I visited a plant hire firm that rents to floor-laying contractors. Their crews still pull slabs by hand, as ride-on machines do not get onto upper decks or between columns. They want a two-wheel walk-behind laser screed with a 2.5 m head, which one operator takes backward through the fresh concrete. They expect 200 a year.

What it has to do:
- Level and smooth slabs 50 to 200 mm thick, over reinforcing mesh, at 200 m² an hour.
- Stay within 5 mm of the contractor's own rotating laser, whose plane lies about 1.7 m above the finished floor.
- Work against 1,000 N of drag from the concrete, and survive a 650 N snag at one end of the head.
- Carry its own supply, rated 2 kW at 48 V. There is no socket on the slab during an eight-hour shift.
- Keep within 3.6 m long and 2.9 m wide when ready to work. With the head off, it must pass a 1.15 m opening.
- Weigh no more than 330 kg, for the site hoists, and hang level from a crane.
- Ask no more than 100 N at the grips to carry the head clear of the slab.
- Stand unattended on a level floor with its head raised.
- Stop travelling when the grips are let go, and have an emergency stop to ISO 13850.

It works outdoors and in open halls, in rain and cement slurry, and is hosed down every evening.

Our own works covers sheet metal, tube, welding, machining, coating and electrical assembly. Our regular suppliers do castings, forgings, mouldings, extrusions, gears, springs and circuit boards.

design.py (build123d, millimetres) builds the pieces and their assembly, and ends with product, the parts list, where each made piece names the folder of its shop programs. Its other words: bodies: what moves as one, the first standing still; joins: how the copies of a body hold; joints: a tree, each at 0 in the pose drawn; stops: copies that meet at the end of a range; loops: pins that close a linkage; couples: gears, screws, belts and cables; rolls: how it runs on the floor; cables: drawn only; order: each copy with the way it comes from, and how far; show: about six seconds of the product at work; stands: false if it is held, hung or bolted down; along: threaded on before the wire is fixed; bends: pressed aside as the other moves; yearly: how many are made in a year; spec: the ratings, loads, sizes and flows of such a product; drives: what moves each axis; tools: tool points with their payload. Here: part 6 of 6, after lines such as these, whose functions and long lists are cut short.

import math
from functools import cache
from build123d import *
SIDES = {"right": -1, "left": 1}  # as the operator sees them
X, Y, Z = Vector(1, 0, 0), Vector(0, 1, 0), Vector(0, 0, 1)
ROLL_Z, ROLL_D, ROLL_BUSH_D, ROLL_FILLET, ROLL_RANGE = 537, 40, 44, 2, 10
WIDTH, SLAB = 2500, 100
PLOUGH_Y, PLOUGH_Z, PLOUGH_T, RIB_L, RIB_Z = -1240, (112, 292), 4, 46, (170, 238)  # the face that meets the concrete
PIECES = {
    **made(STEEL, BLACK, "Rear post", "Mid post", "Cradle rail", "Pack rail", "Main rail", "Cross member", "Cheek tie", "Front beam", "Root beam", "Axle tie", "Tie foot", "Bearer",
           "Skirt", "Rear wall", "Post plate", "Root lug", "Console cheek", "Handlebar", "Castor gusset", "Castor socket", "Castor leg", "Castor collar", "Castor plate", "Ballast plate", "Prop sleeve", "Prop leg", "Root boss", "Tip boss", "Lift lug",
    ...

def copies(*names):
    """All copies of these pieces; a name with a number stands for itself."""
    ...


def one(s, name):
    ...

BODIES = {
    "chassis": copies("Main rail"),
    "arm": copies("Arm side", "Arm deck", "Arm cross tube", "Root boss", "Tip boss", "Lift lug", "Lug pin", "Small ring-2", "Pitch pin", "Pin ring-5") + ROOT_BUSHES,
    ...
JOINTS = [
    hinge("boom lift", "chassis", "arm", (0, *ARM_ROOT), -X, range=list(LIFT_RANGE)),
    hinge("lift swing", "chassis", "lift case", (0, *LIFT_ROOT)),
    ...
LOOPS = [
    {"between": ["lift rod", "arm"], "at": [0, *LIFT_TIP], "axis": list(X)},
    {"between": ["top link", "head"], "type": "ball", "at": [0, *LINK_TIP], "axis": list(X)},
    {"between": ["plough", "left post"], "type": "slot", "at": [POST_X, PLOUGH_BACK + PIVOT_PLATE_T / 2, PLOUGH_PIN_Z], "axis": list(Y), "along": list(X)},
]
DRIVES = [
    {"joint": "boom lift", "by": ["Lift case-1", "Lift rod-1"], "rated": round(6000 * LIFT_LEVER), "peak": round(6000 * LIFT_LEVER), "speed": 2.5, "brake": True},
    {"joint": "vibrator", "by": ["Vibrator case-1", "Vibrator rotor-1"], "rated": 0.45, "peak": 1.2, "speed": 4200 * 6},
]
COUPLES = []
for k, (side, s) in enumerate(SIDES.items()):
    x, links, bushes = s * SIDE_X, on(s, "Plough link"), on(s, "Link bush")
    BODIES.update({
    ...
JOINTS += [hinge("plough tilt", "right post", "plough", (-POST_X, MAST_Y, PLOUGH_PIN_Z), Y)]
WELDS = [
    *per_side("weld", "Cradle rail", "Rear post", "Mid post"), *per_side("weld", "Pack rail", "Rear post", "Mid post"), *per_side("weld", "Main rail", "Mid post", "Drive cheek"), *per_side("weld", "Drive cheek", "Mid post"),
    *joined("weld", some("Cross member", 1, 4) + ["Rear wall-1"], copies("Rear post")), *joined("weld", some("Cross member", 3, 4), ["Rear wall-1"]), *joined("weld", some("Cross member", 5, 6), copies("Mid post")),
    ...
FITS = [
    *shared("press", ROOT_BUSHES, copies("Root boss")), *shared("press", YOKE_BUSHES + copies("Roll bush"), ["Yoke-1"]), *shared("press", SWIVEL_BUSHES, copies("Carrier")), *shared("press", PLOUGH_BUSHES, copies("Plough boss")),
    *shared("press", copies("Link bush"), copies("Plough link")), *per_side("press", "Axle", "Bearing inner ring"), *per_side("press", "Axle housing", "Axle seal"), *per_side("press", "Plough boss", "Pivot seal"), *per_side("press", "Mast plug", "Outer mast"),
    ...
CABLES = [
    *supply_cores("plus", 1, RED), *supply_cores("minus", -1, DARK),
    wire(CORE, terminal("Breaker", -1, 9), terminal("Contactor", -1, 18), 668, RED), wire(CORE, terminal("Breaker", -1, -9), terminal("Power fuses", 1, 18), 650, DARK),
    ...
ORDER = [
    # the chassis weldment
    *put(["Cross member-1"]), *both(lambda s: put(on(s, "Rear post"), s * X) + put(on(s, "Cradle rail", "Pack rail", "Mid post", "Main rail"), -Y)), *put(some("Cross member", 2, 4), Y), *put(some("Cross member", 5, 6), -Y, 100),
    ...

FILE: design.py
product = {
    "name": "Two-wheel laser concrete screed",
    "yearly": 200,
    "pieces": PIECES,
    "bodies": BODIES,
    "joins": WELDS + FITS,
    "joints": JOINTS,
    "loops": LOOPS,
    "couples": COUPLES,
    "stops": [{"joint": "head roll", "at": s * ROLL_RANGE, "between": [one(s, "Stop plate"), "Yoke-1"]} for s in SIDES.values()],
    "bends": [[bumper, "Yoke-1"] for bumper in copies("Bumper")],
    "drives": DRIVES,
    "rolls": {"along": list(Y), "wheels": [[f"{side} wheel", one(s, "Tyre")] for side, s in SIDES.items()]},
    "tools": [{"on": "Plough-1", "at": [0, PLOUGH_Y, PLOUGH_Z[0]], "payload_kg": 0}],
    "stands": False,
    "cables": CABLES,
    "order": ORDER,
    "show": [
        {"move": {"right plough height": 40, "left plough height": 40}, "seconds": 0.8},
        {"move": {"right plough height": -25, "left plough height": 10, "head roll": 2}, "seconds": 0.8},
        {"move": {"right plough height": -10, "left plough height": -10, "head roll": 0}, "seconds": 0.6},
        {"move": {"roll": 900, "vibrator": 7200}, "seconds": 2.5, "steady": True},
        {"move": {"boom lift": 18}, "seconds": 1.3},
        {"move": {"roll": 0}, "seconds": 1.5},
        {"move": {"boom lift": 0, "right plough height": 0, "left plough height": 0}, "seconds": 1},
    ],
    # The loads are a roll of wet concrete ahead of the plough, and a snag at its end that makes the tyres slip.
    "spec": {"grams": 303500, "size": [2630, 3235, 2050], "volts": 48, "watts": 2000,
             "loads": [{"on": "Plough-1", "newtons": newtons, "way": list(-Y), "at": [x, PLOUGH_Y, RIB_Z[0]]} for newtons, x in ((1000, 0), (650, WIDTH / 2))]},
}
